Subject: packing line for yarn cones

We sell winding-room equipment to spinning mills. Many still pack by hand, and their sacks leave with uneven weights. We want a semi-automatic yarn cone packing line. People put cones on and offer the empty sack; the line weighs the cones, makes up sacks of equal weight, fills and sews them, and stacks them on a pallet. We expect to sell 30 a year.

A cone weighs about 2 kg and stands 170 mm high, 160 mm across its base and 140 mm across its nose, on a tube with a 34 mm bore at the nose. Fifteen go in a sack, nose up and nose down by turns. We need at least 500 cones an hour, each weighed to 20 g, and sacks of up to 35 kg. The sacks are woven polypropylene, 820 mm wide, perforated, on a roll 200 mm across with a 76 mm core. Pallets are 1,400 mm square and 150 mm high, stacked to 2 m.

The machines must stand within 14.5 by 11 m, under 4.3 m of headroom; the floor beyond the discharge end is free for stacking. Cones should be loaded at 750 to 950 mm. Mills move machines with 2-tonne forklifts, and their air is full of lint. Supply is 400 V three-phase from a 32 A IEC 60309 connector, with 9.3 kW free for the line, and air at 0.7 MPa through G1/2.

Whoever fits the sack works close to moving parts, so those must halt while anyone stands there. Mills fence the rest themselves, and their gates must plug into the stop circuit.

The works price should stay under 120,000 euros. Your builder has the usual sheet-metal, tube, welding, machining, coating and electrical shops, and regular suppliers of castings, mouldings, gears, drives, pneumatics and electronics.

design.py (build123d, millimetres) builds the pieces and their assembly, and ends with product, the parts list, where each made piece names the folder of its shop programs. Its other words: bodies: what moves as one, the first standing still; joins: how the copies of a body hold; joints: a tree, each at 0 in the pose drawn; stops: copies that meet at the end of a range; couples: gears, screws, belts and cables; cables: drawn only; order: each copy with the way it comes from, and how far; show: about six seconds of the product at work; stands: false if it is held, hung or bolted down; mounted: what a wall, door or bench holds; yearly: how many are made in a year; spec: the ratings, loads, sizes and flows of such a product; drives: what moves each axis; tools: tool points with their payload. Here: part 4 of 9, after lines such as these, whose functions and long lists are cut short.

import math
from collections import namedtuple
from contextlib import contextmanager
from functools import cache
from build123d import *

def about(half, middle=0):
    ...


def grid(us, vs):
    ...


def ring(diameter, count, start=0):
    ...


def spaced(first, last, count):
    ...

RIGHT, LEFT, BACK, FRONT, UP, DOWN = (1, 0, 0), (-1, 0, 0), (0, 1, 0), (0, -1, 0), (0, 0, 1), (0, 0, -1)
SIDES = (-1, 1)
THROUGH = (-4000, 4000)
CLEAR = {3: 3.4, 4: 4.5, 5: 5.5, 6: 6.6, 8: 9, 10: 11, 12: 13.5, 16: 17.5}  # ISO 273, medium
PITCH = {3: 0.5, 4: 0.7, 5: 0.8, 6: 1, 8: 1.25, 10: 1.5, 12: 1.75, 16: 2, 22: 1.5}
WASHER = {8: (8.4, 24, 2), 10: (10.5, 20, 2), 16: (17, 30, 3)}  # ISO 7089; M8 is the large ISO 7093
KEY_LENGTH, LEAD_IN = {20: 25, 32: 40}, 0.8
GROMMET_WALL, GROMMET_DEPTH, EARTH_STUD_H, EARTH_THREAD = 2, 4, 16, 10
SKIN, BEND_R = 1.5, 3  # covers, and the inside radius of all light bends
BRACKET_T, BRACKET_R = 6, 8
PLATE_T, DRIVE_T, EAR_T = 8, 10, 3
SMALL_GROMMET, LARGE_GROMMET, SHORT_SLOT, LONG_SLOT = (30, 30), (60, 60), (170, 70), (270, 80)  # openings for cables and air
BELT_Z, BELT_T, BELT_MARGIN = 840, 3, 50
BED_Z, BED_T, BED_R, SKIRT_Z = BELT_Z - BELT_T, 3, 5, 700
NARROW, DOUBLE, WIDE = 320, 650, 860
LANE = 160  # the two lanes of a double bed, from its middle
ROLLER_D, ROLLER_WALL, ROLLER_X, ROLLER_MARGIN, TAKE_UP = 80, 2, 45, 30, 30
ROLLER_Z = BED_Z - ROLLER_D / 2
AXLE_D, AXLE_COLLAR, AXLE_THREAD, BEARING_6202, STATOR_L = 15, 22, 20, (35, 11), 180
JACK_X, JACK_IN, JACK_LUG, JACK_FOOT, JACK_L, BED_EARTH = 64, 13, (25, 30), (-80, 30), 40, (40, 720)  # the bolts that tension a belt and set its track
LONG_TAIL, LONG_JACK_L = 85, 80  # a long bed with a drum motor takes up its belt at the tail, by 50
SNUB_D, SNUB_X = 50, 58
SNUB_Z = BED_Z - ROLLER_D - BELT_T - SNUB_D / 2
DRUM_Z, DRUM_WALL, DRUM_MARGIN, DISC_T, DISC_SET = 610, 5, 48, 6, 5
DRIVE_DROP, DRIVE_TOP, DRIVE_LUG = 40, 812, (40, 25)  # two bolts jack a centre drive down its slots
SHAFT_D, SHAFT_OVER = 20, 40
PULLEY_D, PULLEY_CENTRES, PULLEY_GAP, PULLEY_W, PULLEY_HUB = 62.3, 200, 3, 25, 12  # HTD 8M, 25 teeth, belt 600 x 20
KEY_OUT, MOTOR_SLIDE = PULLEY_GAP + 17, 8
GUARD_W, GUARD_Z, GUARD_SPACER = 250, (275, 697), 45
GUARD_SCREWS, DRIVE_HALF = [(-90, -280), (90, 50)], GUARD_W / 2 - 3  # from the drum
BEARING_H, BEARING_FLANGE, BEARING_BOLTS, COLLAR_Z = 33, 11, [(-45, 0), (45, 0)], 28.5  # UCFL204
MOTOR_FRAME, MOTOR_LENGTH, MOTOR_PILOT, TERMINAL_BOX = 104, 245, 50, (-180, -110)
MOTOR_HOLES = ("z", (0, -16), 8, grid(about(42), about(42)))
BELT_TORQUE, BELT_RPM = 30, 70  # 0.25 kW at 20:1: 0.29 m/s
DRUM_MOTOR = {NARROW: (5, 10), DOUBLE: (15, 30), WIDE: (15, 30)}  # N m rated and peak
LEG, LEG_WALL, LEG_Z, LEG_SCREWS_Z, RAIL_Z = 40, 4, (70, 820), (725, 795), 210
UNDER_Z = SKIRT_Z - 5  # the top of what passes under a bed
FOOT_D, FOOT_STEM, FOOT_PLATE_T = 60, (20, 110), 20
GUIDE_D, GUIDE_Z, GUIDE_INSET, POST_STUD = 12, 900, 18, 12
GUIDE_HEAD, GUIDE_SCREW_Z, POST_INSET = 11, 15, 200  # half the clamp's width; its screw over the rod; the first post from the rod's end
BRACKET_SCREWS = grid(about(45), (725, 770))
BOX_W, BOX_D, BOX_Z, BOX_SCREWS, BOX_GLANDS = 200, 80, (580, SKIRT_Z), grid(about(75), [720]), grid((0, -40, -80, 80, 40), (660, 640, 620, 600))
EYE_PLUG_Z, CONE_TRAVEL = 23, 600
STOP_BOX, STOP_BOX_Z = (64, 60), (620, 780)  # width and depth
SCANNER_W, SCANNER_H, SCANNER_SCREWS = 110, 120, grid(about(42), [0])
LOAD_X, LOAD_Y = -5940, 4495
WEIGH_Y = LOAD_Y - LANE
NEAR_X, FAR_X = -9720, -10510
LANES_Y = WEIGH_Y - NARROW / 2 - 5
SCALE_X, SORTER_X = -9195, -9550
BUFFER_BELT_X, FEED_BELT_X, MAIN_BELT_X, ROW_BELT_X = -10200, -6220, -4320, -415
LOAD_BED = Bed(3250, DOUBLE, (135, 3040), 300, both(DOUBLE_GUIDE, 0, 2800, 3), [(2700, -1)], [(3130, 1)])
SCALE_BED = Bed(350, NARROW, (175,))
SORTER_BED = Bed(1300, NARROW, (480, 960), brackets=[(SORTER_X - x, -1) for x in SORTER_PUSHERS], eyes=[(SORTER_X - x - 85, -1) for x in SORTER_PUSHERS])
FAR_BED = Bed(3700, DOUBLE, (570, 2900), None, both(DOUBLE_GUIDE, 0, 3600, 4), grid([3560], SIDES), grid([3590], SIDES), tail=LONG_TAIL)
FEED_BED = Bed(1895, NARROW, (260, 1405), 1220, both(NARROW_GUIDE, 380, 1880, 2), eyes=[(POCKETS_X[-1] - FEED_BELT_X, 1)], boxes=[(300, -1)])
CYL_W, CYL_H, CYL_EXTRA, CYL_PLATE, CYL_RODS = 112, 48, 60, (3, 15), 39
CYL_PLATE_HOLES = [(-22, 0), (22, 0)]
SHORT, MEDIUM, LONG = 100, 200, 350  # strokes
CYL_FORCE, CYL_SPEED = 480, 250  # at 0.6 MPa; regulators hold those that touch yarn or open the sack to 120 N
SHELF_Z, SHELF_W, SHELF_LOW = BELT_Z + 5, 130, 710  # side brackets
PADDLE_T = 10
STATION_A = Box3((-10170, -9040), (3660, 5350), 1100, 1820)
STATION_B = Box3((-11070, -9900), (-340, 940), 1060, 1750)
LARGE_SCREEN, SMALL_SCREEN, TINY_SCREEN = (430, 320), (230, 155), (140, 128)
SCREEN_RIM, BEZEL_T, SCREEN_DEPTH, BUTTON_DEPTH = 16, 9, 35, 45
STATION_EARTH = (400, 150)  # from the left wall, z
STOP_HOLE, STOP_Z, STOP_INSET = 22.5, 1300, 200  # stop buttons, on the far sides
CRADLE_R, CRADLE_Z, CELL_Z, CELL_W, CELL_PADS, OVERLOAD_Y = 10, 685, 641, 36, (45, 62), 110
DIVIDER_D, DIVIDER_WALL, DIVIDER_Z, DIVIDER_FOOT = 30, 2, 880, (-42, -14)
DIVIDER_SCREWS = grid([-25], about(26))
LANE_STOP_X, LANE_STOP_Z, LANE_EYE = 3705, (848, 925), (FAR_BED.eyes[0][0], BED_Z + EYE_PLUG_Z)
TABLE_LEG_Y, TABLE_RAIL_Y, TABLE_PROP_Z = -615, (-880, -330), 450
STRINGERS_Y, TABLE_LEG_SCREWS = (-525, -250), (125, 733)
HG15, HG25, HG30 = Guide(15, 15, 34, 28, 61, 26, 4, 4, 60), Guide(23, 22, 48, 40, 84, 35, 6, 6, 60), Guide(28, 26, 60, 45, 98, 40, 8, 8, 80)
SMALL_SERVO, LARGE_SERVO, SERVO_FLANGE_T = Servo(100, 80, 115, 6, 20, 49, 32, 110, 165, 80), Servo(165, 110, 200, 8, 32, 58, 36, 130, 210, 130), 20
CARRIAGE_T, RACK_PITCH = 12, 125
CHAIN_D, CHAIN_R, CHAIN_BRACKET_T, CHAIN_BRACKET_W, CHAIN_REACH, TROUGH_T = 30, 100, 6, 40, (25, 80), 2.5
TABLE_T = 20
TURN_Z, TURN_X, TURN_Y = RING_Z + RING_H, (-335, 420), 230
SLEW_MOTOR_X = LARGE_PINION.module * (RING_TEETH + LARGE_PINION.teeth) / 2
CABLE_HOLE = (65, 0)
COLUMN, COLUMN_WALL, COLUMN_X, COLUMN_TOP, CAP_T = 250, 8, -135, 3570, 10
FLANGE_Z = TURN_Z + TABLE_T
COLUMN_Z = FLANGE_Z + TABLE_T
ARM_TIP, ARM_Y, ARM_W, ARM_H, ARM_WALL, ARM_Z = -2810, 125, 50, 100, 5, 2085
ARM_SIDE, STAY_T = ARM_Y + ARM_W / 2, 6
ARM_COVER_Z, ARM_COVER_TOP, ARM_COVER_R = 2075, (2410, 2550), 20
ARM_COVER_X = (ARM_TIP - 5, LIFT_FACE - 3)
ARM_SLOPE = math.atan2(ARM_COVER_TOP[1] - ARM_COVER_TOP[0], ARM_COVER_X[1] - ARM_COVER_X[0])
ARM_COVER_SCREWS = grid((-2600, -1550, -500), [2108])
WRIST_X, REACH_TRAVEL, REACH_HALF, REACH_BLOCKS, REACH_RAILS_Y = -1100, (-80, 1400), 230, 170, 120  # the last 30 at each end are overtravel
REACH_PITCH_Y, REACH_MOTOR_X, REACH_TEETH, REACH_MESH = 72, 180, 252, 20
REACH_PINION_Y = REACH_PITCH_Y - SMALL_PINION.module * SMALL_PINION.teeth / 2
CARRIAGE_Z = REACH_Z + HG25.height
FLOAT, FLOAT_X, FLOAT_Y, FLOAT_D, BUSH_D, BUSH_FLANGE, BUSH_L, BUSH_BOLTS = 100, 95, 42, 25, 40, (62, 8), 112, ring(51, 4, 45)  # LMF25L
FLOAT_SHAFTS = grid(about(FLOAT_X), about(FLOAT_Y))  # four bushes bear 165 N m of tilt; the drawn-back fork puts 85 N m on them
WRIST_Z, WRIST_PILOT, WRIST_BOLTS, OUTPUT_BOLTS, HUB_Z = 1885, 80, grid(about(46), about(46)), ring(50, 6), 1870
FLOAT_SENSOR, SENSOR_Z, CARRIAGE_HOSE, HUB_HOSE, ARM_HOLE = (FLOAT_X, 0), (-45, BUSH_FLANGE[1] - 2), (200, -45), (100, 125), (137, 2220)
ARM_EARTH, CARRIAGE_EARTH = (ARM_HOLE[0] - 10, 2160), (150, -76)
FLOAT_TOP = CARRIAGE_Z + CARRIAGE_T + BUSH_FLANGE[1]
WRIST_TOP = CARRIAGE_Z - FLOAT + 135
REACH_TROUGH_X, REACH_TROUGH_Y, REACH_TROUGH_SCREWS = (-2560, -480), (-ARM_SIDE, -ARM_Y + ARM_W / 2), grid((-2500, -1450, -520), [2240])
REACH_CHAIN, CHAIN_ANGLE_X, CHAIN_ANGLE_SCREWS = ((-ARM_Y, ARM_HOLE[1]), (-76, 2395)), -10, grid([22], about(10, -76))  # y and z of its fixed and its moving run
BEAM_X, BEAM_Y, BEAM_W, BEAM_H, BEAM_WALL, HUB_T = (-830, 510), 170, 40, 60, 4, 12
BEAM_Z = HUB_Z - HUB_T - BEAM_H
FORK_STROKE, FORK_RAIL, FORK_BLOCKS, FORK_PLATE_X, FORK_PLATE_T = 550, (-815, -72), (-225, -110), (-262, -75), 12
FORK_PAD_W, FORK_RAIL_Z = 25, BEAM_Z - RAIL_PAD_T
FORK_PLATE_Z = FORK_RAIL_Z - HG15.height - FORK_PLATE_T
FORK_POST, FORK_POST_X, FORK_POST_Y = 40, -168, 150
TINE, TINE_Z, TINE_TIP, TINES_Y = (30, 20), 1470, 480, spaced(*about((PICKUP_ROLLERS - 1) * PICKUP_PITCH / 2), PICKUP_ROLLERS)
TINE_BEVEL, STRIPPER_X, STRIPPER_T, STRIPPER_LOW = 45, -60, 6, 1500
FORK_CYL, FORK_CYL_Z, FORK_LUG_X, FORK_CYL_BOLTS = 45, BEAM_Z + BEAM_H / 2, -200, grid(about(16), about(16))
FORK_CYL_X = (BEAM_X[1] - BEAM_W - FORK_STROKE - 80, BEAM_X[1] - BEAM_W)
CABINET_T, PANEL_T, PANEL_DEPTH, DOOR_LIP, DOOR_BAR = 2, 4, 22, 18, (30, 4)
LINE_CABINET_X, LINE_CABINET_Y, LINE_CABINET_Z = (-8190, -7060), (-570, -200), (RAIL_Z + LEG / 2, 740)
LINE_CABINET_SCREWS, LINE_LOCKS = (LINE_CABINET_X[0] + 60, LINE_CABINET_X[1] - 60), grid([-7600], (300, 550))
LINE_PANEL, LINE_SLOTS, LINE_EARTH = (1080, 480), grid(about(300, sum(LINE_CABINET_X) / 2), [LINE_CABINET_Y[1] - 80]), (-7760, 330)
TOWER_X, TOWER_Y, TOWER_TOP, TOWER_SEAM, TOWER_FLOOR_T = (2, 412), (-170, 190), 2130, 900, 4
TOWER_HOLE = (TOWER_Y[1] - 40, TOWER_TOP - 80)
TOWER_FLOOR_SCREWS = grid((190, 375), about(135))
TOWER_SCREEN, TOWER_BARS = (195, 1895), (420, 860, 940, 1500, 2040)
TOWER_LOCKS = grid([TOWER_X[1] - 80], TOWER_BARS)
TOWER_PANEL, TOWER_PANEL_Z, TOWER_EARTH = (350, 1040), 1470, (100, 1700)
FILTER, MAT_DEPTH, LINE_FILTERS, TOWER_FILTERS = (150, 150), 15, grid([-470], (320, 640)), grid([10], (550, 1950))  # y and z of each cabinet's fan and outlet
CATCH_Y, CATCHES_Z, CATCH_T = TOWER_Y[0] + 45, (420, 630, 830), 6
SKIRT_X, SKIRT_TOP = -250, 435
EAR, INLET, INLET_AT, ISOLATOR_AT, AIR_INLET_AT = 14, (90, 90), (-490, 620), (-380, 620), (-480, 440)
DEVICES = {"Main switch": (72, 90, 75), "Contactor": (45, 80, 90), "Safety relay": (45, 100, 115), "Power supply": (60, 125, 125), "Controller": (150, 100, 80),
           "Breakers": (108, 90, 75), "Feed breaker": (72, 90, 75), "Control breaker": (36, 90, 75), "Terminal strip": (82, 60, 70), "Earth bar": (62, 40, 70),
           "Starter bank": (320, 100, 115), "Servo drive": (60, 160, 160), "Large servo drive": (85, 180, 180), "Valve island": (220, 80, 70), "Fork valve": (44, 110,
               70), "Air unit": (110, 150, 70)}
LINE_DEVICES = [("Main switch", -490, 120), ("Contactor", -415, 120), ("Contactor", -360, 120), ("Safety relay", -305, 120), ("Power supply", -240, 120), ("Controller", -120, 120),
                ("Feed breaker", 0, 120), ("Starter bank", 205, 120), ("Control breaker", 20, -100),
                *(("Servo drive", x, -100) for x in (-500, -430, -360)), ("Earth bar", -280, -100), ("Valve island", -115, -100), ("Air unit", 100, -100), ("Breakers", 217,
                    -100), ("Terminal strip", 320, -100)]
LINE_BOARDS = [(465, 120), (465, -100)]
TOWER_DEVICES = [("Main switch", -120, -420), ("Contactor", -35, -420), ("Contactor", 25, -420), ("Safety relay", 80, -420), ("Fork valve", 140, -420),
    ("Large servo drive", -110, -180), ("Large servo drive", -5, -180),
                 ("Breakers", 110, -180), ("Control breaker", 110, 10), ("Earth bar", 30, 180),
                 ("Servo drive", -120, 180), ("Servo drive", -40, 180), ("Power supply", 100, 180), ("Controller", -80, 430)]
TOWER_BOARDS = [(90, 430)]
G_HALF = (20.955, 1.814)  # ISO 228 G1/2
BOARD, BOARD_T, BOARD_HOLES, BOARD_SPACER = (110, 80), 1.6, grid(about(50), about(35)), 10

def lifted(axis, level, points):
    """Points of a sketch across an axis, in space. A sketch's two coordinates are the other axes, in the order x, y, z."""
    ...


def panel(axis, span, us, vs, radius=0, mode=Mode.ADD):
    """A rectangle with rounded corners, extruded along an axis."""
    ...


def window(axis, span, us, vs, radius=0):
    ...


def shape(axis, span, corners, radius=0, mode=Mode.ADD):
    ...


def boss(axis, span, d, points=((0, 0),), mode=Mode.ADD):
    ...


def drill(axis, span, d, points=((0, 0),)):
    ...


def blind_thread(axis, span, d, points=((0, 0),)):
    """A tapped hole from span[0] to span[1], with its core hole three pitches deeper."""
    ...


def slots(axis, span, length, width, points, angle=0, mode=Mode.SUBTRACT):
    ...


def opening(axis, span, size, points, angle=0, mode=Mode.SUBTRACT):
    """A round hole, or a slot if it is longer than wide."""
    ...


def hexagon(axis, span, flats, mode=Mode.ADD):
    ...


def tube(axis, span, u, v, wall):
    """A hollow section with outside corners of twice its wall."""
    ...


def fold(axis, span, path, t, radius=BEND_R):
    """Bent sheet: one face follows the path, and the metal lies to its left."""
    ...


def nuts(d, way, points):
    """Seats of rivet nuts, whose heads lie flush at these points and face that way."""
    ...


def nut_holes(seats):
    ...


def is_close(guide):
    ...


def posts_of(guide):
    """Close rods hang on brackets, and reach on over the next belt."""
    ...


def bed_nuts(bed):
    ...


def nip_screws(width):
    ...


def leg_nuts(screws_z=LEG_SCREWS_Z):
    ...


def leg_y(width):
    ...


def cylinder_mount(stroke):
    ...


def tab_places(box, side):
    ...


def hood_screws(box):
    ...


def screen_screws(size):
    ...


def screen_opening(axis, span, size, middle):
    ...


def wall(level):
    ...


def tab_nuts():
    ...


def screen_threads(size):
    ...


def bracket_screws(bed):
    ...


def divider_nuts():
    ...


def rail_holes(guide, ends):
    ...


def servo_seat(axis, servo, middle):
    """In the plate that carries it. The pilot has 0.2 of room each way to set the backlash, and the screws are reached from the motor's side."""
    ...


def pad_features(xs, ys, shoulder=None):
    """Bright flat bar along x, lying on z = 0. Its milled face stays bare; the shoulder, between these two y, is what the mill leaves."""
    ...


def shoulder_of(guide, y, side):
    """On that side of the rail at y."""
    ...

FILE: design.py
@cache
def make_reach_trough():
    (outer, inner), floor = REACH_TROUGH_Y, REACH_CHAIN[0][1] - CHAIN_REACH[0] - TROUGH_T
    with BuildPart() as p:
        fold("x", REACH_TROUGH_X, [(outer, floor + 60), (outer, floor), (inner, floor), (inner, floor + 30)], TROUGH_T)
        drill("y", THROUGH, CLEAR[4], REACH_TROUGH_SCREWS)
    return p.part


@cache
def make_trough_post():
    z = REACH_TROUGH_SCREWS[0][1]
    with BuildPart() as p:
        panel("y", about(STAY_T / 2), about(20), (ARM_Z - 35, z + 12), 6)
        drill("y", THROUGH, 4, [(0, z)])
    return p.part


def on_cover(x, z):
    """A point of the arm, as seen in the cover's own frame, whose x runs up the slope from the tip."""
    u, v = x - ARM_COVER_X[0], z - ARM_COVER_TOP[0]
    return u * math.cos(ARM_SLOPE) + v * math.sin(ARM_SLOPE), v * math.cos(ARM_SLOPE) - u * math.sin(ARM_SLOPE)

def arm_cover_features(side):
    half, crown = ARM_SIDE + STAY_T + SKIN, -ARM_COVER_R - 10
    tip, root = (on_cover(x, ARM_COVER_Z) for x in ARM_COVER_X)
    end = on_cover(ARM_COVER_X[1], ARM_COVER_TOP[1] + crown)[0]
    fold("x", (tip[0], end), [(side * half, root[1]), (side * half, 0), (0, 0)][::side], SKIN, ARM_COVER_R)
    shape("y", THROUGH, [tip, root, (end, crown), (end, 5), (0, 5), (0, crown)], mode=Mode.INTERSECT)
    drill("y", THROUGH, CLEAR[6], [on_cover(x, z) for x, z in ARM_COVER_SCREWS])


@cache
def make_near_arm_cover():
    with BuildPart() as p:
        arm_cover_features(-1)
    return p.part


@cache
def make_far_arm_cover():
    with BuildPart() as p:
        arm_cover_features(1)
    return p.part


@cache
def make_arm_cover_end():
    half = ARM_SIDE + STAY_T
    with BuildPart() as p:
        with BuildSketch(Plane.YZ.offset(2)) as outline:
            with Locations((0, -SKIN)):
                Rectangle(2 * half, ARM_COVER_TOP[0] - ARM_Z - 5, align=(Align.CENTER, Align.MAX))
            fillet(outline.vertices().group_by(Axis.Y)[-1], ARM_COVER_R)
        extrude(amount=SKIN)
    return p.part


# ---------------------------------------------------------------- Reach carriage, float and wrist


def reach_blocks():
    return grid(about(REACH_BLOCKS), about(REACH_RAILS_Y))


def bush_screws():
    return [(x + u, y + v) for x, y in FLOAT_SHAFTS for u, v in BUSH_BOLTS]


@cache
def make_reach_carriage():
    with BuildPart() as p:
        panel("z", (CARRIAGE_Z, CARRIAGE_Z + CARRIAGE_T), about(REACH_HALF), about(ARM_SIDE - 2), 8)
        window("z", THROUGH, about(34), about(34), 6)
        drill("z", THROUGH, CLEAR[HG25.thread], block_screws(HG25, reach_blocks()))
        servo_seat("z", SMALL_SERVO, (REACH_MOTOR_X, REACH_PINION_Y))
        drill("z", THROUGH, BUSH_D + 0.3, FLOAT_SHAFTS)
        drill("z", THROUGH, 5, bush_screws())
        drill("z", THROUGH, 26, [CARRIAGE_HOSE])  # air lines
        drill("z", THROUGH, 12, [FLOAT_SENSOR])
        drill("z", THROUGH, 6, [CARRIAGE_EARTH, *CHAIN_ANGLE_SCREWS])
    return p.part


@cache
def make_chain_angle():
    (y, z), foot = REACH_CHAIN[1], CARRIAGE_Z + CARRIAGE_T
    with BuildPart() as p:
        fold("y", about(CHAIN_BRACKET_W / 2, y), [(CHAIN_ANGLE_X, z + 22), (CHAIN_ANGLE_X, foot), (CHAIN_ANGLE_X + 48, foot)], CHAIN_BRACKET_T, CHAIN_BRACKET_T)
        drill("x", THROUGH, CHAIN_D + 1, [(y, z)])
        drill("z", THROUGH, CLEAR[6], CHAIN_ANGLE_SCREWS)
    return p.part


@cache
def make_float_bush():
    with BuildPart() as p:
        boss("z", (0, BUSH_FLANGE[1]), BUSH_FLANGE[0])
        boss("z", (BUSH_FLANGE[1] - BUSH_L, 0), BUSH_D)
        drill("z", THROUGH, FLOAT_D + 0.03)
        drill("z", THROUGH, CLEAR[5], BUSH_BOLTS)
    return p.part


@cache
def make_float_shaft():
    low = WRIST_Z + CARRIAGE_T
    with BuildPart() as p:
        boss("z", (low, FLOAT_TOP), FLOAT_D)
        chamfer(p.edges().filter_by(GeomType.CIRCLE), LEAD_IN)
        blind_thread("z", (low, low + 22), 10)
        blind_thread("z", (FLOAT_TOP, FLOAT_TOP - 22), 10)
    return p.part


@cache
def make_float_cap():
    """Ties two shafts, and rests on their bushes; the sensor sees it rise."""
    with BuildPart() as p:
        slots("z", (FLOAT_TOP, FLOAT_TOP + BRACKET_T), 2 * FLOAT_Y + 32, FLOAT_D + 1, [(0, 0)], 90, Mode.ADD)
        drill("z", THROUGH, CLEAR[10], grid([0], about(FLOAT_Y)))
    return p.part


def make_float_sensor():
    with BuildPart() as p:
        boss("z", SENSOR_Z, 12)
        hexagon("z", (0, 4), 17)
    return p.part


@cache
def make_wrist_plate():
    with BuildPart() as p:
        panel("z", (WRIST_Z, WRIST_Z + CARRIAGE_T), about(FLOAT_X + 25), about(FLOAT_Y + 23), 15)
        drill("z", THROUGH, WRIST_PILOT + 0.3)
        drill("z", THROUGH, 6, WRIST_BOLTS)
        drill("z", THROUGH, CLEAR[10], FLOAT_SHAFTS)
    return p.part


def make_wrist_servo():
    """The shoulder of its gearbox ends the float."""
    flange, shoulder = WRIST_Z + CARRIAGE_T, CARRIAGE_Z - FLOAT
    with BuildPart() as p:
        panel("z", (flange, flange + 10), about(55), about(55), 8)
        boss("z", (WRIST_Z, flange), WRIST_PILOT)
        boss("z", (flange, shoulder), 90)
        panel("z", (shoulder, WRIST_TOP), about(30), about(30), 6)
        drill("z", (WRIST_Z, WRIST_Z + 30.1), 50.1)
        drill("z", (WRIST_Z + 9.9, WRIST_Z + 20.1), 64.2)
        drill("z", THROUGH, CLEAR[6], WRIST_BOLTS)
    return p.part


def make_wrist_flange():
    with BuildPart() as p:
        boss("z", (HUB_Z, WRIST_Z - 1), 63)  # the sizes of ISO 9409-1-50, but with six holes M6 and a pilot that stands out
        boss("z", (HUB_Z - 5, WRIST_Z + 30), 31.5)
        boss("z", (WRIST_Z - 1, WRIST_Z + 30), 50)
        boss("z", (WRIST_Z + 10, WRIST_Z + 20), 64)
        drill("z", (HUB_Z, HUB_Z + 12), 6, OUTPUT_BOLTS)
    return p.part


# ---------------------------------------------------------------- Gripper


@cache
def make_gripper_hub():
    with BuildPart() as p:
        panel("z", (HUB_Z - HUB_T, HUB_Z), about(130), about(BEAM_Y + 8), 12)
        drill("z", THROUGH, 31.8)
        drill("z", THROUGH, CLEAR[6], OUTPUT_BOLTS)
        drill("z", THROUGH, 30, grid(HUB_HOSE[:1], about(HUB_HOSE[1])))  # air lines
    return p.part


@cache
def make_gripper_beam():
    with BuildPart() as p:
        tube("x", BEAM_X, BEAM_W, BEAM_H, BEAM_WALL)
    return p.part


@cache
def make_fork_pad():
    with BuildPart() as p:
        pad_features(FORK_RAIL, about(FORK_PAD_W / 2), shoulder_of(HG15, 0, 1))
        drill("z", THROUGH, HG15.screw, grid(rail_holes(HG15, FORK_RAIL), [0]))
    return p.part


@cache
def make_gripper_tie():
    with BuildPart() as p:
        tube("y", about(BEAM_Y - BEAM_W / 2), BEAM_W, BEAM_H, BEAM_WALL)
        drill("x", (-BEAM_W, 0), CLEAR[6], FORK_CYL_BOLTS)
        drill("x", (0, BEAM_W), 13, FORK_CYL_BOLTS)  # for the driver
    return p.part


@cache
def make_stripper():
    """Holds the sack while the fork draws out from under it."""
    inner, outer, top = BEAM_Y - BEAM_W / 2, TINES_Y[-1] + 10, HUB_Z - HUB_T
    side = [(outer, STRIPPER_LOW), (outer, BEAM_Z - 30), (inner, BEAM_Z - 30), (inner, top)]
    with BuildPart() as p:
        shape("x", (STRIPPER_X, STRIPPER_X + STRIPPER_T), [*side, *((-y, z) for y, z in reversed(side))])
        window("x", THROUGH, about(FORK_CYL / 2 + 0.5), (FORK_CYL_Z - FORK_CYL / 2 - 0.5, top))
    return p.part


def make_fork_cylinder():
    nose, tail = FORK_CYL_X
    with BuildPart() as p:
        panel("x", FORK_CYL_X, about(FORK_CYL / 2), about(FORK_CYL / 2), 4)
        drill("x", (nose + 35, tail - 25), 32.1)
        drill("x", (nose, nose + 35), 12.1)
        drill("x", (tail - 16, tail), 6, FORK_CYL_BOLTS)
    return p.part


def make_fork_piston():
    tail = FORK_CYL_X[1] - 25
    with BuildPart() as p:
        boss("x", (FORK_LUG_X, tail), 12)
        boss("x", (tail - 20, tail), 32)
        drill("x", (FORK_LUG_X, FORK_LUG_X + 16), 8)
    return p.part


def fork_blocks():
    return grid(FORK_BLOCKS, about(BEAM_Y))


@cache
def make_fork_plate():
    with BuildPart() as p:
        panel("z", (FORK_PLATE_Z, FORK_PLATE_Z + FORK_PLATE_T), FORK_PLATE_X, about(BEAM_Y + 24), 8)
        drill("z", THROUGH, CLEAR[HG15.thread], block_screws(HG15, fork_blocks()))
    return p.part


@cache
def make_fork_lug():
    low = FORK_PLATE_Z + FORK_PLATE_T
    with BuildPart() as p:
        shape("x", (FORK_LUG_X - FORK_PLATE_T, FORK_LUG_X), [(-40, low), (40, low), (16, FORK_CYL_Z + 18), (-16, FORK_CYL_Z + 18)])
        drill("x", THROUGH, CLEAR[8], [(0, FORK_CYL_Z)])
    return p.part


@cache
def make_fork_post():
    with BuildPart() as p:
        tube("z", (TINE_Z + (TINE[1] + FORK_POST) / 2, FORK_PLATE_Z), FORK_POST, FORK_POST, BEAM_WALL)
    return p.part


@cache
def make_tine_bar():
    with BuildPart() as p:
        tube("y", about(TINES_Y[-1] + 25), FORK_POST, FORK_POST, BEAM_WALL)
    return p.part


@cache
def make_tine():
    """Its tip is bevelled to slide under the sack."""
    start, (width, height) = FORK_POST_X + FORK_POST / 2, TINE
    with BuildPart() as p:
        shape("y", about(width / 2), [(start, -height / 2), (TINE_TIP, -height / 2), (TINE_TIP - height * math.tan(math.radians(TINE_BEVEL)), height / 2), (start, height / 2)])
    return p.part


# ---------------------------------------------------------------- Cabinets


def device_holes(name):
    return grid([0], about(DEVICES[name][1] / 2 + EAR / 2))


@cache
def make_device(name):
    """A unit with a row of terminals at top and bottom."""
    width, height, depth = DEVICES[name]
    with BuildPart() as p:
        panel("z", (0, EAR_T), about(width / 2), about(height / 2 + EAR))
        panel("z", (0, 0.65 * depth), about(width / 2), about(height / 2))
        panel("z", (0, depth), about(width / 2), about(height / 2 - 14))
        drill("z", THROUGH, CLEAR[4], device_holes(name))
    return p.part


@cache
def make_interface_board():
    with BuildPart() as p:
        panel("z", (0, BOARD_T), about(BOARD[0] / 2), about(BOARD[1] / 2))
        drill("z", THROUGH, 3.2, BOARD_HOLES)
    return p.part


def panel_features(size, devices, boards):
    """Its face is z = 0, and its flanges stand on the cabinet's back."""
    x, y = size[0] / 2, size[1] / 2
    fold("y", about(y), [(x, -PANEL_DEPTH), (x, 0), (-x, 0), (-x, -PANEL_DEPTH)], PANEL_T, PANEL_T)
    drill("z", THROUGH, 4, [(u + a, v + b) for name, u, v in devices for a, b in device_holes(name)])
    drill("z", THROUGH, 3, [(u + a, v + b) for u, v in boards for a, b in BOARD_HOLES])


@cache
def make_line_panel():
    with BuildPart() as p:
        panel_features(LINE_PANEL, LINE_DEVICES, LINE_BOARDS)
    return p.part


@cache
def make_tower_panel():
    with BuildPart() as p:
        panel_features(TOWER_PANEL, TOWER_DEVICES, TOWER_BOARDS)
    return p.part


@cache
def make_line_cabinet():
    (front, back), (low, high) = LINE_CABINET_Y, LINE_CABINET_Z
    with BuildPart() as p:
        fold("x", LINE_CABINET_X, [(front, low), (back, low), (back, high), (front, high)], CABINET_T)
        drill("z", wall(low), CLEAR[8], grid(LINE_CABINET_SCREWS, STRINGERS_Y))
        opening("z", wall(high), LONG_SLOT, LINE_SLOTS)  # for the entry plates, under the deck
    return p.part


def line_end_features(vent):
    (front, back), (low, high) = LINE_CABINET_Y, LINE_CABINET_Z
    panel("x", about(CABINET_T / 2), (front, back - CABINET_T), (low + CABINET_T, high - CABINET_T), BEND_R)
    screen_opening("x", THROUGH, FILTER, vent)


@cache
def make_line_cabinet_end():
    with BuildPart() as p:
        line_end_features(LINE_FILTERS[1])
    return p.part


@cache
def make_line_inlet_end():
    with BuildPart() as p:
        line_end_features(LINE_FILTERS[0])
        for middle in (INLET_AT, ISOLATOR_AT):
            screen_opening("x", THROUGH, INLET, middle)
        drill("x", THROUGH, STOP_HOLE, [AIR_INLET_AT])
    return p.part


@cache
def make_entry_plate():
    """Shuts a slot in the line cabinet's roof. Its membrane is pierced for each lead, and grips it; both plates have the holes of either"""
    roof, (length, width) = LINE_CABINET_Z[1], LONG_SLOT
    with BuildPart() as p:
        opening("z", (-GROMMET_DEPTH, 0), LONG_SLOT, [(0, 0)], mode=Mode.ADD)
        opening("z", (0, GROMMET_WALL), (length + 6, width + 6), [(0, 0)], mode=Mode.ADD)
        for cable in cables:
            for a, b in zip(cable["through"], cable["through"][1:]):
                u, v, _ = max(a, b, key=lambda point: abs(point[2][2]))[1]  # the end that stands upright
                for x, y in LINE_SLOTS:
                    if (a[1][2] < roof) != (b[1][2] < roof) and abs(u - x) < length / 2 and abs(v - y) < width / 2:
                        drill("z", THROUGH, cable["d"] + 1, [(u - x, v - y)])
    return p.part


@cache
def make_filter(depth):
    """A louvred frame with its mat, and a fan behind it if it is deep."""
    half = FILTER[0] / 2
    with BuildPart() as p:
        panel("z", (0, BEZEL_T), about(half), about(half), 4)
        panel("z", (-depth, 0), about(half - SCREEN_RIM), about(half - SCREEN_RIM), 2)
        slots("z", (1, BEZEL_T), 2 * (half - SCREEN_RIM), 7, grid([0], spaced(-54, 54, 10)))
        drill(*screen_threads(FILTER))
    return p.part


def make_mains_inlet():
    with BuildPart() as p:
        panel("z", (0, BEZEL_T), about(INLET[0] / 2), about(INLET[1] / 2), 5)
        boss("z", (-SCREEN_DEPTH, 0), INLET[0] - 2 * SCREEN_RIM)
        boss("z", (0, 52), 63.4)
        drill("z", (BEZEL_T, 52), 58)
        boss("z", (0, 50), 6, ring(30.3, 5, -90))
        drill(*screen_threads(INLET))
    return p.part


def make_isolator():
    with BuildPart() as p:
        panel("z", (0, BEZEL_T), about(INLET[0] / 2), about(INLET[1] / 2), 5)
        panel("z", (-SCREEN_DEPTH, 0), about(INLET[0] / 2 - SCREEN_RIM), about(INLET[1] / 2 - SCREEN_RIM), 2)
        boss("z", (0, 18), 60)
        slots("z", (0, 34), 54, 14, [(0, 0)], 90, Mode.ADD)
        drill(*screen_threads(INLET))
    return p.part


def make_air_inlet():
    with BuildPart() as p:
        hexagon("z", (0, 20), 27)
        boss("z", (-14, 0), 22)
        boss("z", (-BUTTON_DEPTH, 0), 19)
        drill("z", (6, 20), G_HALF[0])
        drill("z", THROUGH, 9)
    return p.part


def mullion_nuts():
    return nuts(8, FRONT, lifted("y", LINE_CABINET_Y[0], LINE_LOCKS))


@cache
def make_line_mullion():
    with BuildPart() as p:
        panel("y", (LINE_CABINET_Y[0], LINE_CABINET_Y[0] + DOOR_BAR[1]), about(DOOR_BAR[0] / 2, LINE_LOCKS[0][0]), (LINE_CABINET_Z[0] + CABINET_T, LINE_CABINET_Z[1] - CABINET_T))
        nut_holes(mullion_nuts())
    return p.part


def door_features(xs, y, zs, locks):
    """Lies on the cabinet's front edges at y, and laps its sides."""
    left, right, face = xs[0] - CABINET_T - BEND_R, xs[1] + CABINET_T + BEND_R, y - CABINET_T
    fold("z", zs, [(left, y + DOOR_LIP), (left, face), (right, face), (right, y + DOOR_LIP)], CABINET_T)
    drill("y", THROUGH, CLEAR[8], locks)


@cache
def make_line_door():
    with BuildPart() as p:
        door_features(LINE_CABINET_X, LINE_CABINET_Y[0], LINE_CABINET_Z, LINE_LOCKS)
    return p.part


@cache
def make_tower_cabinet():
    (left, right), (front, back) = TOWER_X, TOWER_Y
    with BuildPart() as p:
        fold("z", (FLANGE_Z, TOWER_TOP - CABINET_T), [(right, front), (right, back), (left, back), (left, front)], CABINET_T)
        drill("y", wall(back), STOP_HOLE, [(right - 100, TOWER_SEAM - 100)])
        opening("x", wall(left), LARGE_GROMMET, [TOWER_HOLE])  # cables to the arm
        for vent in TOWER_FILTERS:
            screen_opening("x", wall(right), FILTER, vent)
        nut_holes(catch_nuts())
    return p.part


@cache
def make_tower_floor():
    with BuildPart() as p:
        panel("z", (FLANGE_Z, FLANGE_Z + TOWER_FLOOR_T), (TOWER_X[0] + CABINET_T, TOWER_X[1] - CABINET_T), (TOWER_Y[0], TOWER_Y[1] - CABINET_T), BEND_R)
        drill("z", THROUGH, 100, [CABLE_HOLE])
        window("z", THROUGH, about(LARGE_SERVO.flange / 2 + 9, SLEW_MOTOR_X), about(LARGE_SERVO.flange / 2 + 4), 8)
        drill("z", THROUGH, CLEAR[8], TOWER_FLOOR_SCREWS)
    return p.part


@cache
def make_tower_roof():
    with BuildPart() as p:
        panel("z", (TOWER_TOP - CABINET_T, TOWER_TOP), TOWER_X, TOWER_Y, BEND_R + CABINET_T)
    return p.part


def door_bar_nuts():
    return nuts(8, FRONT, [(TOWER_LOCKS[0][0], TOWER_Y[0], 0)])


@cache
def make_tower_door_bar():
    with BuildPart() as p:
        panel("y", (TOWER_Y[0], TOWER_Y[0] + DOOR_BAR[1]), (TOWER_X[0] + CABINET_T, TOWER_X[1] - CABINET_T), about(DOOR_BAR[0] / 2))
        nut_holes(door_bar_nuts())
    return p.part


@cache
def make_tower_door():
    with BuildPart() as p:
        door_features(TOWER_X, TOWER_Y[0], (TOWER_SEAM + 4, TOWER_TOP), TOWER_LOCKS[2:])
        screen_opening("y", wall(TOWER_Y[0]), TINY_SCREEN, TOWER_SCREEN)
    return p.part


@cache
def make_tower_motor_cover():
    with BuildPart() as p:
        door_features(TOWER_X, TOWER_Y[0], (COLUMN_Z + 2, TOWER_SEAM - 4), TOWER_LOCKS[:2])
    return p.part


def catch_screws():
    return grid([CATCH_Y], [z + dz for z in CATCHES_Z for dz in about(25)])


def catch_nuts():
    return nuts(4, RIGHT, lifted("x", TOWER_X[1], catch_screws()))


@cache
def make_cover_catch():
    """On the cabinet's right wall; its tongue lies over the lap of the motor cover."""
    wall_x, lap = TOWER_X[1], TOWER_X[1] + BEND_R + CABINET_T
    with BuildPart() as p:
        panel("x", (wall_x, wall_x + CATCH_T), about(10, CATCH_Y), about(35), 4)
        panel("x", (wall_x, wall_x + 20), about(10, CATCH_Y), about(18), 3)
        panel("x", (lap, wall_x + 20), (TOWER_Y[0] + 5, CATCH_Y), about(12), 3)
        drill("x", THROUGH, CLEAR[4], grid([CATCH_Y], about(25)))
    return p.part


@cache
def make_flange_cover():
    """Covers the bolts in front of the column."""
    front = 15 - TURN_Y - CABINET_T
    with BuildPart() as p:
        fold("x", (SKIRT_X, -8), [(-COLUMN / 2 - 3, SKIRT_TOP), (front, SKIRT_TOP), (front, FLANGE_Z + 1)], CABINET_T)
        drill("y", THROUGH, CLEAR[6], flange_cover_screws())
    return p.part


def flange_cover_screws():
    return grid((SKIRT_X + 25, -100), [FLANGE_Z + TABLE_T / 2 + 1])


# ---------------------------------------------------------------- Where the copies go, and in which order

places, ports, bodies = {}, {}, {"line": []}
joins, joints, stops, couples, drives, mounted, cables, order = [], [], [], [], [], [], [], []
Bench = namedtuple("Bench", "frame steps body")
benches = [Bench(Location(), order, "line")]


def at(x=0, y=0, z=0, turn=0):
    return Location((x, y, z), (0, 0, turn))


def aim(point, z, x=None):
    """A place whose z axis, and if given its x axis, point these ways."""
    return Plane(point, x_dir=x, z_dir=z).location


def spot(point):
    return [round(v, 3) for v in (benches[-1].frame * Location(point)).position]


def heading(way):
    return [round(b - a, 4) for a, b in zip(benches[-1].frame.position, (benches[-1].frame * Location(way)).position)]


def copy(piece, place, body=None):
    places.setdefault(piece, []).append(benches[-1].frame * place)
    name = f"{piece}-{len(places[piece])}"
    bodies.setdefault(body or benches[-1].body, []).append(name)
    return name


def step(names, way=UP, travel=200, **words):
    """The next step of the order: these copies come in from that way."""
    steps = benches[-1].steps
    steps.append({"put": list(names), **(words or ({"from": heading(way), "travel": travel} if steps else {}))})


def put(piece, place=Location(), way=UP, travel=200, body=None, **words):
    name = copy(piece, place, body)
    step([name], way, travel, **words)
    return name


def weld(piece, place, onto, way=UP, travel=200):
    name = put(piece, place, way, travel)
    joins.extend([name, other, "weld"] for other in onto)
    return name


def rivet(seats, *hosts):
    """Sets rivet nuts in each of these copies, after their coat."""
    rows = {}
    for host in hosts:
        piece, _, number = host.rpartition("-")
        for d, seat in seats:
            place = benches[-1].frame.inverse() * places[piece][int(number) - 1] * seat
            name = copy(f"Rivet nut M{d}", place)
            joins.append([name, host, "crimp"])  # the nut is upset behind the wall
            rows.setdefault(tuple(round(v) for v in Plane(place).z_dir), []).append(name)
    for way, names in rows.items():
        step(names, way, 40)


def grommets(piece, host, points, way, along=None):
    names = [copy(piece, aim(point, way, along)) for point in points]
    step(names, way, 10)
    joins.extend([name, host, "press"] for name in names)


def earth_stud(name, host, point, way, along):
    """Welded to its host; without one, screwed into a tapped hole."""
    with bench(aim(point, way, along)):
        if host:
            weld("Earth stud", Location(), [host], UP, 20)
        else:
            put("Earth post", Location(), UP, 20)
        port(f"{name} earth", UP, *((x, 0, EARTH_STUD_H) for x in about(10)))


def screws(piece, points, way, body=None, clear=5):
    """Screws whose heads bear at these points and face that way."""
    # All screws but those of covers, doors and settings go in with medium thread-locking compound
    names = [copy(piece, aim(point, way), body) for point in points]
    step(names, way, int(piece.rpartition("x")[2]) + clear)
    return names


def screws_on_washers(piece, points, way):
    d = int(piece.rpartition("M")[2].partition("x")[0])
    step([copy(f"Washer M{d}", aim(point, way)) for point in points], way, 10)
    screws(piece, [Vector(point) + Vector(way) * WASHER[d][2] for point in points], way)


@contextmanager
def bench(place=Location(), body=None):
    """Goes on with the same steps, measured from another place or on another body."""
    benches.append(Bench(benches[-1].frame * place, benches[-1].steps, body or benches[-1].body))
    yield
    benches.pop()


@contextmanager
def unit(name, place=Location(), way=UP, travel=1200, body=None, **words):
    """A group that is built aside, and then comes in from that way."""
    benches.append(Bench(benches[-1].frame * place, [], body or benches[-1].body))
    yield
    group = benches.pop().steps
    benches[-1].steps.append({"group": name, "steps": group})
    step([f"@{name}"], way, travel, **words) if len(benches[-1].steps) > 1 else benches[-1].steps.append({"put": [f"@{name}"]})


def joint(name, kind, point, axis, span=None, on=None, **words):
    """A joint, and the body of the same name that it moves."""
    joints.append({"name": name, "type": kind, "on": on or benches[-1].body, "moves": name, "at": spot(point), "axis": heading(axis), **({"range": list(span)} if span else {}),
        **words})


def pair(fixed, moving, place, body, way=UP, travel=200, out=0):
    """Both parts of a bought unit, in one step; the moving one stands out so far along its z."""
    names = [copy(fixed, place), copy(moving, place * at(z=out), body)]
    step(names, way, travel)
    return names


def drive(name, by, rated, peak, speed, **words):
    drives.append({"joint": name, "by": list(by), "rated": rated, "peak": peak, "speed": speed, **words})


def stop(name, where, *between):
    stops.append({"joint": name, "at": where, "between": list(between)})


def port(name, way, *points):
    """Terminals for cables, which leave them that way."""
    ports[name] = [(spot(point), heading(way)) for point in points]


def threads(axis, span, d, points=((0, 0),), male=False):
    return [{"male": male, "d": d, "pitch": PITCH[d], "from": list(a), "to": list(b)} for a, b in zip(lifted(axis, span[0], points), lifted(axis, span[1], points))]


SIZE_NAME = {NARROW: "Narrow", DOUBLE: "Double", WIDE: "Wide"}


def foot(leg, x, y, turn=0):
    weld("Foot plate", at(x, y), [leg], DOWN, 20)
    return x, y, turn


def feet(spots, under=LEG_Z[0] - FOOT_PLATE_T):
    for x, y, turn in spots:
        with unit(f"foot {len(places.get('Levelling foot', [])) + 1}", at(x, y, 0, turn), DOWN, 60):
            mounted.append(put("Levelling foot"))
            put("Lock nut", at(z=under - 8), UP, 90)


def leg_frame(name, x, width, turn=0, more=None, watched=False):
    """Two legs and a rail, welded, on levelling feet. They reach up inside the skirts."""
    y = leg_y(width)
    with unit(name, at(x), DOWN, 200):
        rail = put(f"{SIZE_NAME[width]} rail", at(z=RAIL_Z))
        legs = [weld("Leg", at(0, s * y, 0, 90 - 90 * s), [rail], (0, s, 0)) for s in SIDES]
        spots = [foot(leg, 0, s * y, turn) for leg, s in zip(legs, SIDES)]
        if more:
            more(legs)
        if watched:
            weld("Scanner plate", at(z=RAIL_Z - LEG / 2 - BRACKET_T), [rail], DOWN, 20)
        rivet(leg_nuts(), *legs)
        feet(spots)
        if watched:
            scanner(name.split()[0])
    leg_screws(x, width)


def leg_screws(x, width, screw="Button screw M8x20"):
    for s in SIDES:
        screws(screw, lifted("y", s * width / 2, grid([x], LEG_SCREWS_Z)), (0, s, 0), clear=20)


def roller(name, kind, x, z, half, screw, way, travel, washer=False):
    """A bought roller between two side plates, on a hinge of its own."""
    parts = pair(f"{kind} axle", kind, aim((x, 0, z), BACK, RIGHT), name, way, travel)
    for s in SIDES:
        if washer:
            put("Washer M8", aim((x, s * half, z), (0, s, 0)), (0, s, 0), 10)
        screws(screw, [(x, s * (half + WASHER[8][2] * washer), z)], (0, s, 0))
    joint(name, "hinge", (x, 0, z), BACK)
    port(name, DOWN, (x, half - ROLLER_MARGIN / 2 - 2, z - AXLE_COLLAR / 2))
    return parts


def flange_bearing(body):
    """On the inner face of a plate whose outer face is z = 0."""
    place = aim((0, 0, -DRIVE_T), DOWN, RIGHT)
    pair("Flange bearing", "Bearing insert", place, body, DOWN, 50)
    screws_on_washers("Screw M10x25", lifted("z", -DRIVE_T - BEARING_FLANGE, BEARING_BOLTS), DOWN)


def lock_bearing(body):
    screws("Set screw M6x10", [(0, -SHAFT_D / 2 - 10, -DRIVE_T - COLLAR_Z)], FRONT, body)


def keyed_pulley(body, y):
    with bench(at(0, y, 0, 180), body):
        put("Key 6", at(z=KEY_OUT), RIGHT, 10)
        pulley = put("Pulley", at(z=PULLEY_GAP), UP, 90)
        screws("Set screw M6x10", [(0, SHAFT_D / 2 + 10, PULLEY_GAP + PULLEY_W + PULLEY_HUB / 2)], BACK)
    return pulley


def belt_drive(name, shaft, sense=1):
    """Gearmotor, two keyed pulleys and their belt, on a plate whose outer face is z = 0; the driven shaft lies on z."""
    motor = f"{name} motor"
    parts = pair("Gearmotor", "Gearmotor shaft", at(0, -PULLEY_CENTRES, -DRIVE_T, 180), motor, DOWN, 60)
    screws("Screw M8x25", [(u, v - PULLEY_CENTRES, 0) for u, v in MOTOR_HOLES[3]], UP)
    pulleys = [keyed_pulley(shaft, 0), keyed_pulley(motor, -PULLEY_CENTRES)]
    belt = put("Timing belt", at(z=PULLEY_GAP), in_place="wound")  # it is slipped on with the motor slid up
    joint(shaft, "hinge", (0, 0, 0), (0, 0, sense))
    joint(motor, "hinge", (0, -PULLEY_CENTRES, 0), (0, 0, sense))
    port(motor, DOWN, (0, -PULLEY_CENTRES - 70, -DRIVE_T + TERMINAL_BOX[0]))
    couples.append({"follows": shaft, "drive": motor, "between": pulleys, "belt": belt})
    drive(motor, parts, BELT_TORQUE, 2 * BELT_TORQUE, 6 * BELT_RPM)


def drive_guard():
    step([copy("Guard spacer", at(u, v)) for u, v in GUARD_SCREWS], UP, 15)
    put("Drive guard", aim((0, sum(GUARD_Z) / 2 - DRUM_Z, GUARD_SPACER + SKIN), DOWN, LEFT), UP, 60)
    screws("Button screw M6x10", lifted("z", GUARD_SPACER + SKIN, GUARD_SCREWS), UP)


def centre_drive(name, bed, side):
    """Drum, side plates, gearmotor and guard as one cartridge; the guard is on that side."""
    size, plate, drum = SIZE_NAME[bed.width], bed.width / 2 - BED_T, f"{name} drum"
    with unit(f"{name} drive", aim((bed.drive, 0, DRUM_Z), (0, side, 0), (-side, 0, 0)), DOWN, 200):
        with unit(f"{name} drum weldment", body=drum):
            shaft = put(f"{size} drum shaft", at(turn=180))
            discs = [weld("Drum disc", at(z=s * (bed.width / 2 - DRUM_MARGIN - DISC_SET - DISC_T / 2)), [shaft], (0, 0, s), 120) for s in SIDES]
            shell = weld(f"{size} drum", Location(), discs, UP, bed.width + 50)
        for piece, s in (("Bearing plate", -1), ("Motor plate", 1)):
            place = aim((0, 0, s * plate), (0, 0, s), (s, 0, 0))
            with unit(f"{name} {piece.lower()}", place, (0, 0, s), 100):
                lug = DRIVE_TOP - PLATE_T - DRUM_Z
                weld("Drive lug", aim((0, lug, -DRIVE_T), BACK, RIGHT), [put(piece)], DOWN, 30)
                put("Nut M8", aim((0, lug, -DRIVE_T - JACK_IN), FRONT), FRONT, 15)
                screws(f"Bolt M8x{LONG_JACK_L}", [(0, BED_Z - BED_T - LONG_JACK_L - DRUM_Z, -DRIVE_T - JACK_IN)], FRONT)
                flange_bearing(drum)
            with bench(place):
                lock_bearing(drum)
        with bench(at(z=plate)):
            belt_drive(name, drum, side)
            drive_guard()
    return shell


def shelf_place(x, width, side):
    return at(x, side * width / 2, 0, 90 - 90 * side)


def scanner(name):
    """Under the rail of a leg frame."""
    with bench(at(z=RAIL_Z - LEG / 2 - BRACKET_T)):
        put("Scanner", Location(), DOWN, 20)
        screws("Button screw M6x16", lifted("z", BRACKET_T, SCANNER_SCREWS), UP)
        port(f"{name} scanner", BACK, (0, SCANNER_W / 2, -SCANNER_H / 4))

def conveyor(name, bed, piece, side=-1, legs=None, hangers=(), more_nuts=(), belt=None, watched=False):
    """A bed with its rollers, drive, belt, legs and guides. Without a centre drive, a drum motor is the head roller."""
    size, half, lug_x, jack = SIZE_NAME[bed.width], bed.width / 2, JACK_X + bed.tail - ROLLER_X, JACK_L if bed.tail == ROLLER_X else LONG_JACK_L
    frame = put(f"{piece} bed")
    for x in hangers:
        weld("Cable hanger", at(x), [frame], DOWN)
    for s in SIDES:
        weld("Jack lug", aim((lug_x + PLATE_T * (s > 0), s * (half - BED_T), ROLLER_Z), (-s, 0, 0), (0, -s, 0)), [frame], (0, -s, 0), 30)
    earth_stud(name, frame, (BED_EARTH[0], BED_T - half, BED_EARTH[1]), BACK, UP)
    rivet([*bed_nuts(bed), *more_nuts], frame)
    jacks = [s * (half - BED_T - JACK_IN) for s in SIDES]
    step([copy("Nut M8", aim((lug_x + PLATE_T, y, ROLLER_Z), RIGHT)) for y in jacks], RIGHT, 15)
    screws(f"Bolt M8x{jack}", [(bed.tail + AXLE_COLLAR / 2 + jack, y, ROLLER_Z) for y in jacks], RIGHT)
    followers = []
    if bed.drive:
        driver, driven = centre_drive(name, bed, side), f"{name} drum"
        for s, word in zip(SIDES, ("first", "second")):
            followers.append((f"{name} {word} snub", roller(f"{name} {word} snub", f"{size} snub", bed.drive + s * SNUB_X, SNUB_Z, half, "Screw M8x25", (s, 0, 0), 120)[1],
                True))
            with bench(aim((bed.drive, 0, DRUM_Z), (0, -s, 0), (s, 0, 0))):
                step([copy(f"{size} nip guard", Location())], path=[[far * v for v in heading(way)] for way, far in ((RIGHT, 10), (FRONT, 60), (RIGHT, 140))])
                screws("Screw M4x8", lifted("x", DRIVE_HALF + SKIN, nip_screws(bed.width)), RIGHT)
        head = roller(f"{name} head", f"{size} roller", bed.length - ROLLER_X, ROLLER_Z, half, "Button screw M8x16", DOWN, 150)
        followers.append((f"{name} head", head[1], False))
    else:
        head = roller(f"{name} head", f"{size} drum motor", bed.length - ROLLER_X, ROLLER_Z, half, "Button screw M8x20", RIGHT, 100, washer=True)
        driver, driven = head[1], f"{name} head"
        drive(driven, head, *DRUM_MOTOR[bed.width], 6 * BELT_RPM)
    followers.append((f"{name} tail", roller(f"{name} tail", f"{size} roller", bed.tail, ROLLER_Z, half, "Button screw M8x16", LEFT, bed.tail + 55)[1], False))
    belt = put(belt or f"{piece} belt", in_place="threaded")
    couples.extend({"follows": body, "drive": driven, "between": [wheel, driver], "belt": belt, **({"crossed": True} if crossed else {})} for body, wheel, crossed in followers)
    for x in bed.legs if legs is None else legs:
        leg_frame(f"{name} legs {x}", x, bed.width, watched=watched and x == bed.legs[0])
    for k, (x, s) in enumerate(bed.eyes, 1):
        put("Photo-eye", at(x, s * (half - GUIDE_INSET), BED_Z), UP, 15)
        port(f"{name} eye {k}", (0, s, 0), (x, s * (half - GUIDE_INSET + 10), BED_Z + EYE_PLUG_Z))
        for word, way in (("before", LEFT), ("behind", RIGHT)):
            port(f"{name} eye {k} {word}", way, (x + 6 * way[0], s * (half - GUIDE_INSET), BED_Z + EYE_PLUG_Z))
    for guide in bed.guides:
        y, start, end, _ = guide
        s = 1 if y > 0 else -1
        posts = [copy("Guide bracket" if is_close(guide) else "Guide post", at(*post, BED_Z, 90 - 90 * s)) for post in posts_of(guide)]
        step(posts, UP, 15)
        rod = put(f"Guide rod {end - start}", at(start, y, GUIDE_Z), LEFT, end - start)
        screws("Screw M5x20", [(x, y + s * GUIDE_HEAD, GUIDE_Z + GUIDE_SCREW_Z) for x, _ in posts_of(guide)], (0, s, 0))
        joins.extend([rod, post, "clamp"] for post in posts)
    for x, s in bed.stops:
        with bench(shelf_place(x, bed.width, s)):
            put("Stop box", Location(), BACK)
            screws("Button screw M6x16", lifted("y", EAR_T, BRACKET_SCREWS), BACK)
            port(f"{name} stop box", FRONT, (0, 0, STOP_BOX_Z[0] + 20))
    for k, (x, s) in enumerate(bed.boxes, 1):
        with bench(shelf_place(x, bed.width, s)):
            put("Field box", Location(), BACK)
            screws("Button screw M6x16", lifted("y", EAR_T, BOX_SCREWS), BACK)
            port(f"{name} box {k}", FRONT, *lifted("y", 0, BOX_GLANDS))


def cones(name, xs, y, way):
    """Cones stand loose on a belt, which carries them off that way; xs begins with the foremost."""
    ahead = {}
    for k, x in enumerate(xs, 1):
        put("Yarn cone", at(x, y, BELT_Z), UP, 200, f"{name} {k}")
        joint(f"{name} {k}", "slide", (x, y, BELT_Z), way, (0, CONE_TRAVEL), loose=True, **({"after": dict(ahead)} if ahead else {}))  # one stretch of its way
        ahead[f"{name} {k}"] = CONE_TRAVEL


STROKE_NAME = {SHORT: "Short", MEDIUM: "Medium", LONG: "Long"}


def sheet_screw(sheet):
    return "Button screw M8x12" if sheet < 4 else "Button screw M8x16" if sheet < 8 else "Button screw M8x20"


def cylinder_screws(stroke, sheet):
    screws(sheet_screw(sheet), lifted("y", -CYL_H / 2 - sheet, cylinder_mount(stroke)[3]), FRONT)


def cylinder(name, stroke, place, sheet, out=0, moves=True, to_end=True):
    """A guided cylinder, screwed through a sheet of that thickness. Gives the place of its plate's face."""
    with bench(place):
        parts = pair(f"{STROKE_NAME[stroke]} cylinder", f"{STROKE_NAME[stroke]} slide", Location(), name, BACK, 60, out)
        cylinder_screws(stroke, sheet)
        port(name if moves else f"second {name}", DOWN, (0, 0, -stroke - CYL_EXTRA))
        if moves:
            stroke_joint(name, parts, (-out, stroke - out if to_end else 0), CYL_FORCE, CYL_SPEED, to_end=to_end)
    return place * at(z=out + CYL_PLATE[1])


def stroke_joint(name, parts, span, force, speed, peak=None, point=(0, 0, 0), axis=UP, to_end=True):
    """A slide that ends inside the bought unit that drives it; if it doesn't run to its far end, the work stops it."""
    joint(name, "slide", point, axis, span)
    for end in span if to_end else span[:1]:
        stop(name, end, *parts)
    drive(name, parts, force, peak or force, speed)


def on_plate(piece, thickness, way=UP):
    name = put(piece, Location(), way, 30)
    screws(sheet_screw(thickness), lifted("z", thickness, CYL_PLATE_HOLES), UP)
    return name


def shelf_screws():
    screws("Screw M6x20", lifted("y", BRACKET_T, BRACKET_SCREWS), BACK)


SHELF_CYLINDER = aim((0, 0, SHELF_Z + CYL_H / 2), FRONT, RIGHT)


def screen(name, piece, size, point, way, across_it, sheet=SKIN, plugs=(0, 40)):
    with bench(aim(point, way, across_it)):
        put(piece, Location(), UP, 50)
        screws("Screw M4x8", lifted("z", -sheet, screen_screws(size)), DOWN)
        port(name, DOWN, *((x, 0, -SCREEN_DEPTH) for x in plugs))


def panel_fitting(name, point, way, sheet=SKIN, piece="Stop button"):
    with bench(aim(point, way)):
        put(piece, Location(), UP, 50)
        port(name, DOWN, (0, 0, -BUTTON_DEPTH))
        put("Button nut", at(z=-sheet - 7), DOWN, 50)


def enclosure_body(letter, box):
    with unit(f"station {letter} body"):
        halves = [put(f"Station {letter} front")]
        halves.append(weld(f"Station {letter} back", Location(), halves, BACK))
        mounted.extend(halves)
        earth_stud(f"station {letter}", halves[1], (box.x[0] + STATION_EARTH[0], box.y[1] - SKIN, STATION_EARTH[1]), FRONT, RIGHT)
        tabs = []
        for half, side in zip(halves, SIDES):
            y = box.y[side > 0] - side * SKIN
            tabs += [weld("Hood tab", at(x, y, box.seam, 90 + 90 * side), [half], UP) for x, _ in tab_places(box, side)]
            for x, turn in zip((box.x[0] + SKIN, box.x[1] - SKIN), (0, 90) if side < 0 else (270, 180)):
                mounted.append(weld("Corner plate", at(x, y, 0, turn), [half], DOWN, 20))
        rivet(tab_nuts(), *tabs)


def enclosure_hood(letter, box, piece, size, middle, start=None):
    with unit(f"station {letter} hood", travel=800):
        halves = [put(f"Station {letter} hood front")]
        halves.append(weld(f"Station {letter} hood back", Location(), halves, BACK))
        weld(f"Station {letter} roof", Location(), halves)
        screen(f"screen {letter}", piece, size, (box.x[1], *middle), RIGHT, BACK)
        panel_fitting(f"stop {letter}", (box.x[1] - STOP_INSET, box.y[1], STOP_Z), BACK)
        if start:
            panel_fitting("start", (box.x[1], *start), RIGHT, piece="Start button")
    for side in SIDES:
        screws("Button screw M6x16", lifted("y", box.y[side > 0], hood_screws(box)), (0, side, 0))


# Enclosure bodies stand first; the conveyors are lowered into their openings
enclosure_body("A", STATION_A)
enclosure_body("B", STATION_B)

with unit("scale", at(SCALE_X, WEIGH_Y, 0, 180)):
    with bench(at(SCALE_BED.legs[0])):
        base = put("Anchor plate")
        mounted.append(base)
        weld("Scale seat", Location(), [weld("Scale post", Location(), [base])])
        put("Load cell")
        port("load cell", RIGHT, (CELL_W / 2, -55, CELL_Z + 20))
        screws("Screw M6x20", [(0, -y, CELL_Z - PLATE_T) for y in CELL_PADS], DOWN)
        put("Scale cradle")
        screws("Screw M6x20", [(0, y, CRADLE_Z + PLATE_T) for y in CELL_PADS], UP)
        step([copy("Nut M8", at(0, y, CELL_Z - PLATE_T - 6.8)) for y in about(OVERLOAD_Y)], DOWN, 30)
        screws("Bolt M8x80", [(0, y, CRADLE_Z - 80.5) for y in about(OVERLOAD_Y)], DOWN)  # overload stops
    with unit("weigh belt", travel=200):
        conveyor("scale", SCALE_BED, "Scale", legs=())
    leg_screws(SCALE_BED.legs[0], NARROW, "Button screw M8x12")

with unit("sorter", at(SORTER_X, WEIGH_Y, 0, 180)):
    conveyor("sorter", SORTER_BED, "Sorter", more_nuts=divider_nuts())
    for k, (x, side) in enumerate(SORTER_BED.brackets, 1):
        with bench(shelf_place(x, NARROW, side)):
            put("Sorter shelf", Location(), BACK)
            shelf_screws()
            with bench(cylinder(f"sorter pusher {k}", LONG, SHELF_CYLINDER, BRACKET_T), f"sorter pusher {k}"):
                put("Sorter paddle", Location(), UP, 30)
                screws_on_washers("Button screw M8x20", lifted("z", PADDLE_T, CYL_PLATE_HOLES), UP)

with unit("loading conveyor", at(LOAD_X, LOAD_Y, 0, 180)):
    conveyor("loading", LOAD_BED, "Loading", 1, legs=())
    for x in LOAD_BED.legs:
        with unit(f"loading legs {x}", at(x), DOWN, 200):
            near = leg_y(DOUBLE)
            inner = near - 2 * leg_y(NARROW)
            leg = put("Leg", at(0, near))
            cross = weld("Loading cross rail", at(z=UNDER_Z - LEG / 2), [leg], FRONT)
            rail = weld("Narrow rail", at(0, near - leg_y(NARROW), RAIL_Z), [leg], FRONT)
            short = weld("Short leg", at(0, inner), [rail, cross], FRONT)
            rivet(leg_nuts(), leg, weld("Stub leg", at(0, -near, 0, 180), [cross]))
            feet([foot(leg, 0, near, 180), foot(short, 0, inner, 180)])
        leg_screws(x, DOUBLE)
    put("Merge plough", Location(), FRONT)
    screws("Screw M6x20", lifted("y", -DOUBLE / 2 - BRACKET_T, bracket_screws(LOAD_BED)), FRONT)

with unit("far lanes", at(FAR_X, LANES_Y, 0, -90)):
    conveyor("far lanes", FAR_BED, "Far lane")
    with unit("lane stop", travel=250):
        lane_stop = put("Lane stop")
        for y in about(LANE):
            weld("Lane nest", at(0, y), [lane_stop], LEFT)
        weld("Divider foot", Location(), [weld("Lane divider", at(z=DIVIDER_Z), [lane_stop], LEFT)], LEFT)
    for s in SIDES:
        grommets("Small grommet", lane_stop, lifted("y", s * (DOUBLE / 2 + BED_T), [LANE_EYE]), (0, s, 0))
        screws("Button screw M6x16", lifted("y", s * (DOUBLE / 2 + BED_T), bracket_screws(FAR_BED)), (0, s, 0))
with bench(at(FAR_X, LANES_Y, 0, -90)):
    screws("Button screw M6x16", lifted("z", BED_Z + BED_T, DIVIDER_SCREWS), UP)


def table_prop(legs):
    weld("Prop post", at(0, TABLE_LEG_Y), [weld("Prop rail", at(z=TABLE_PROP_Z), legs[:1], FRONT)], FRONT)


with unit("feed conveyor", at(FEED_BELT_X)):
    conveyor("feed", FEED_BED, "Feed", legs=FEED_BED.legs[1:])
    leg_frame("feed tail legs", FEED_BED.legs[0], NARROW, more=table_prop)
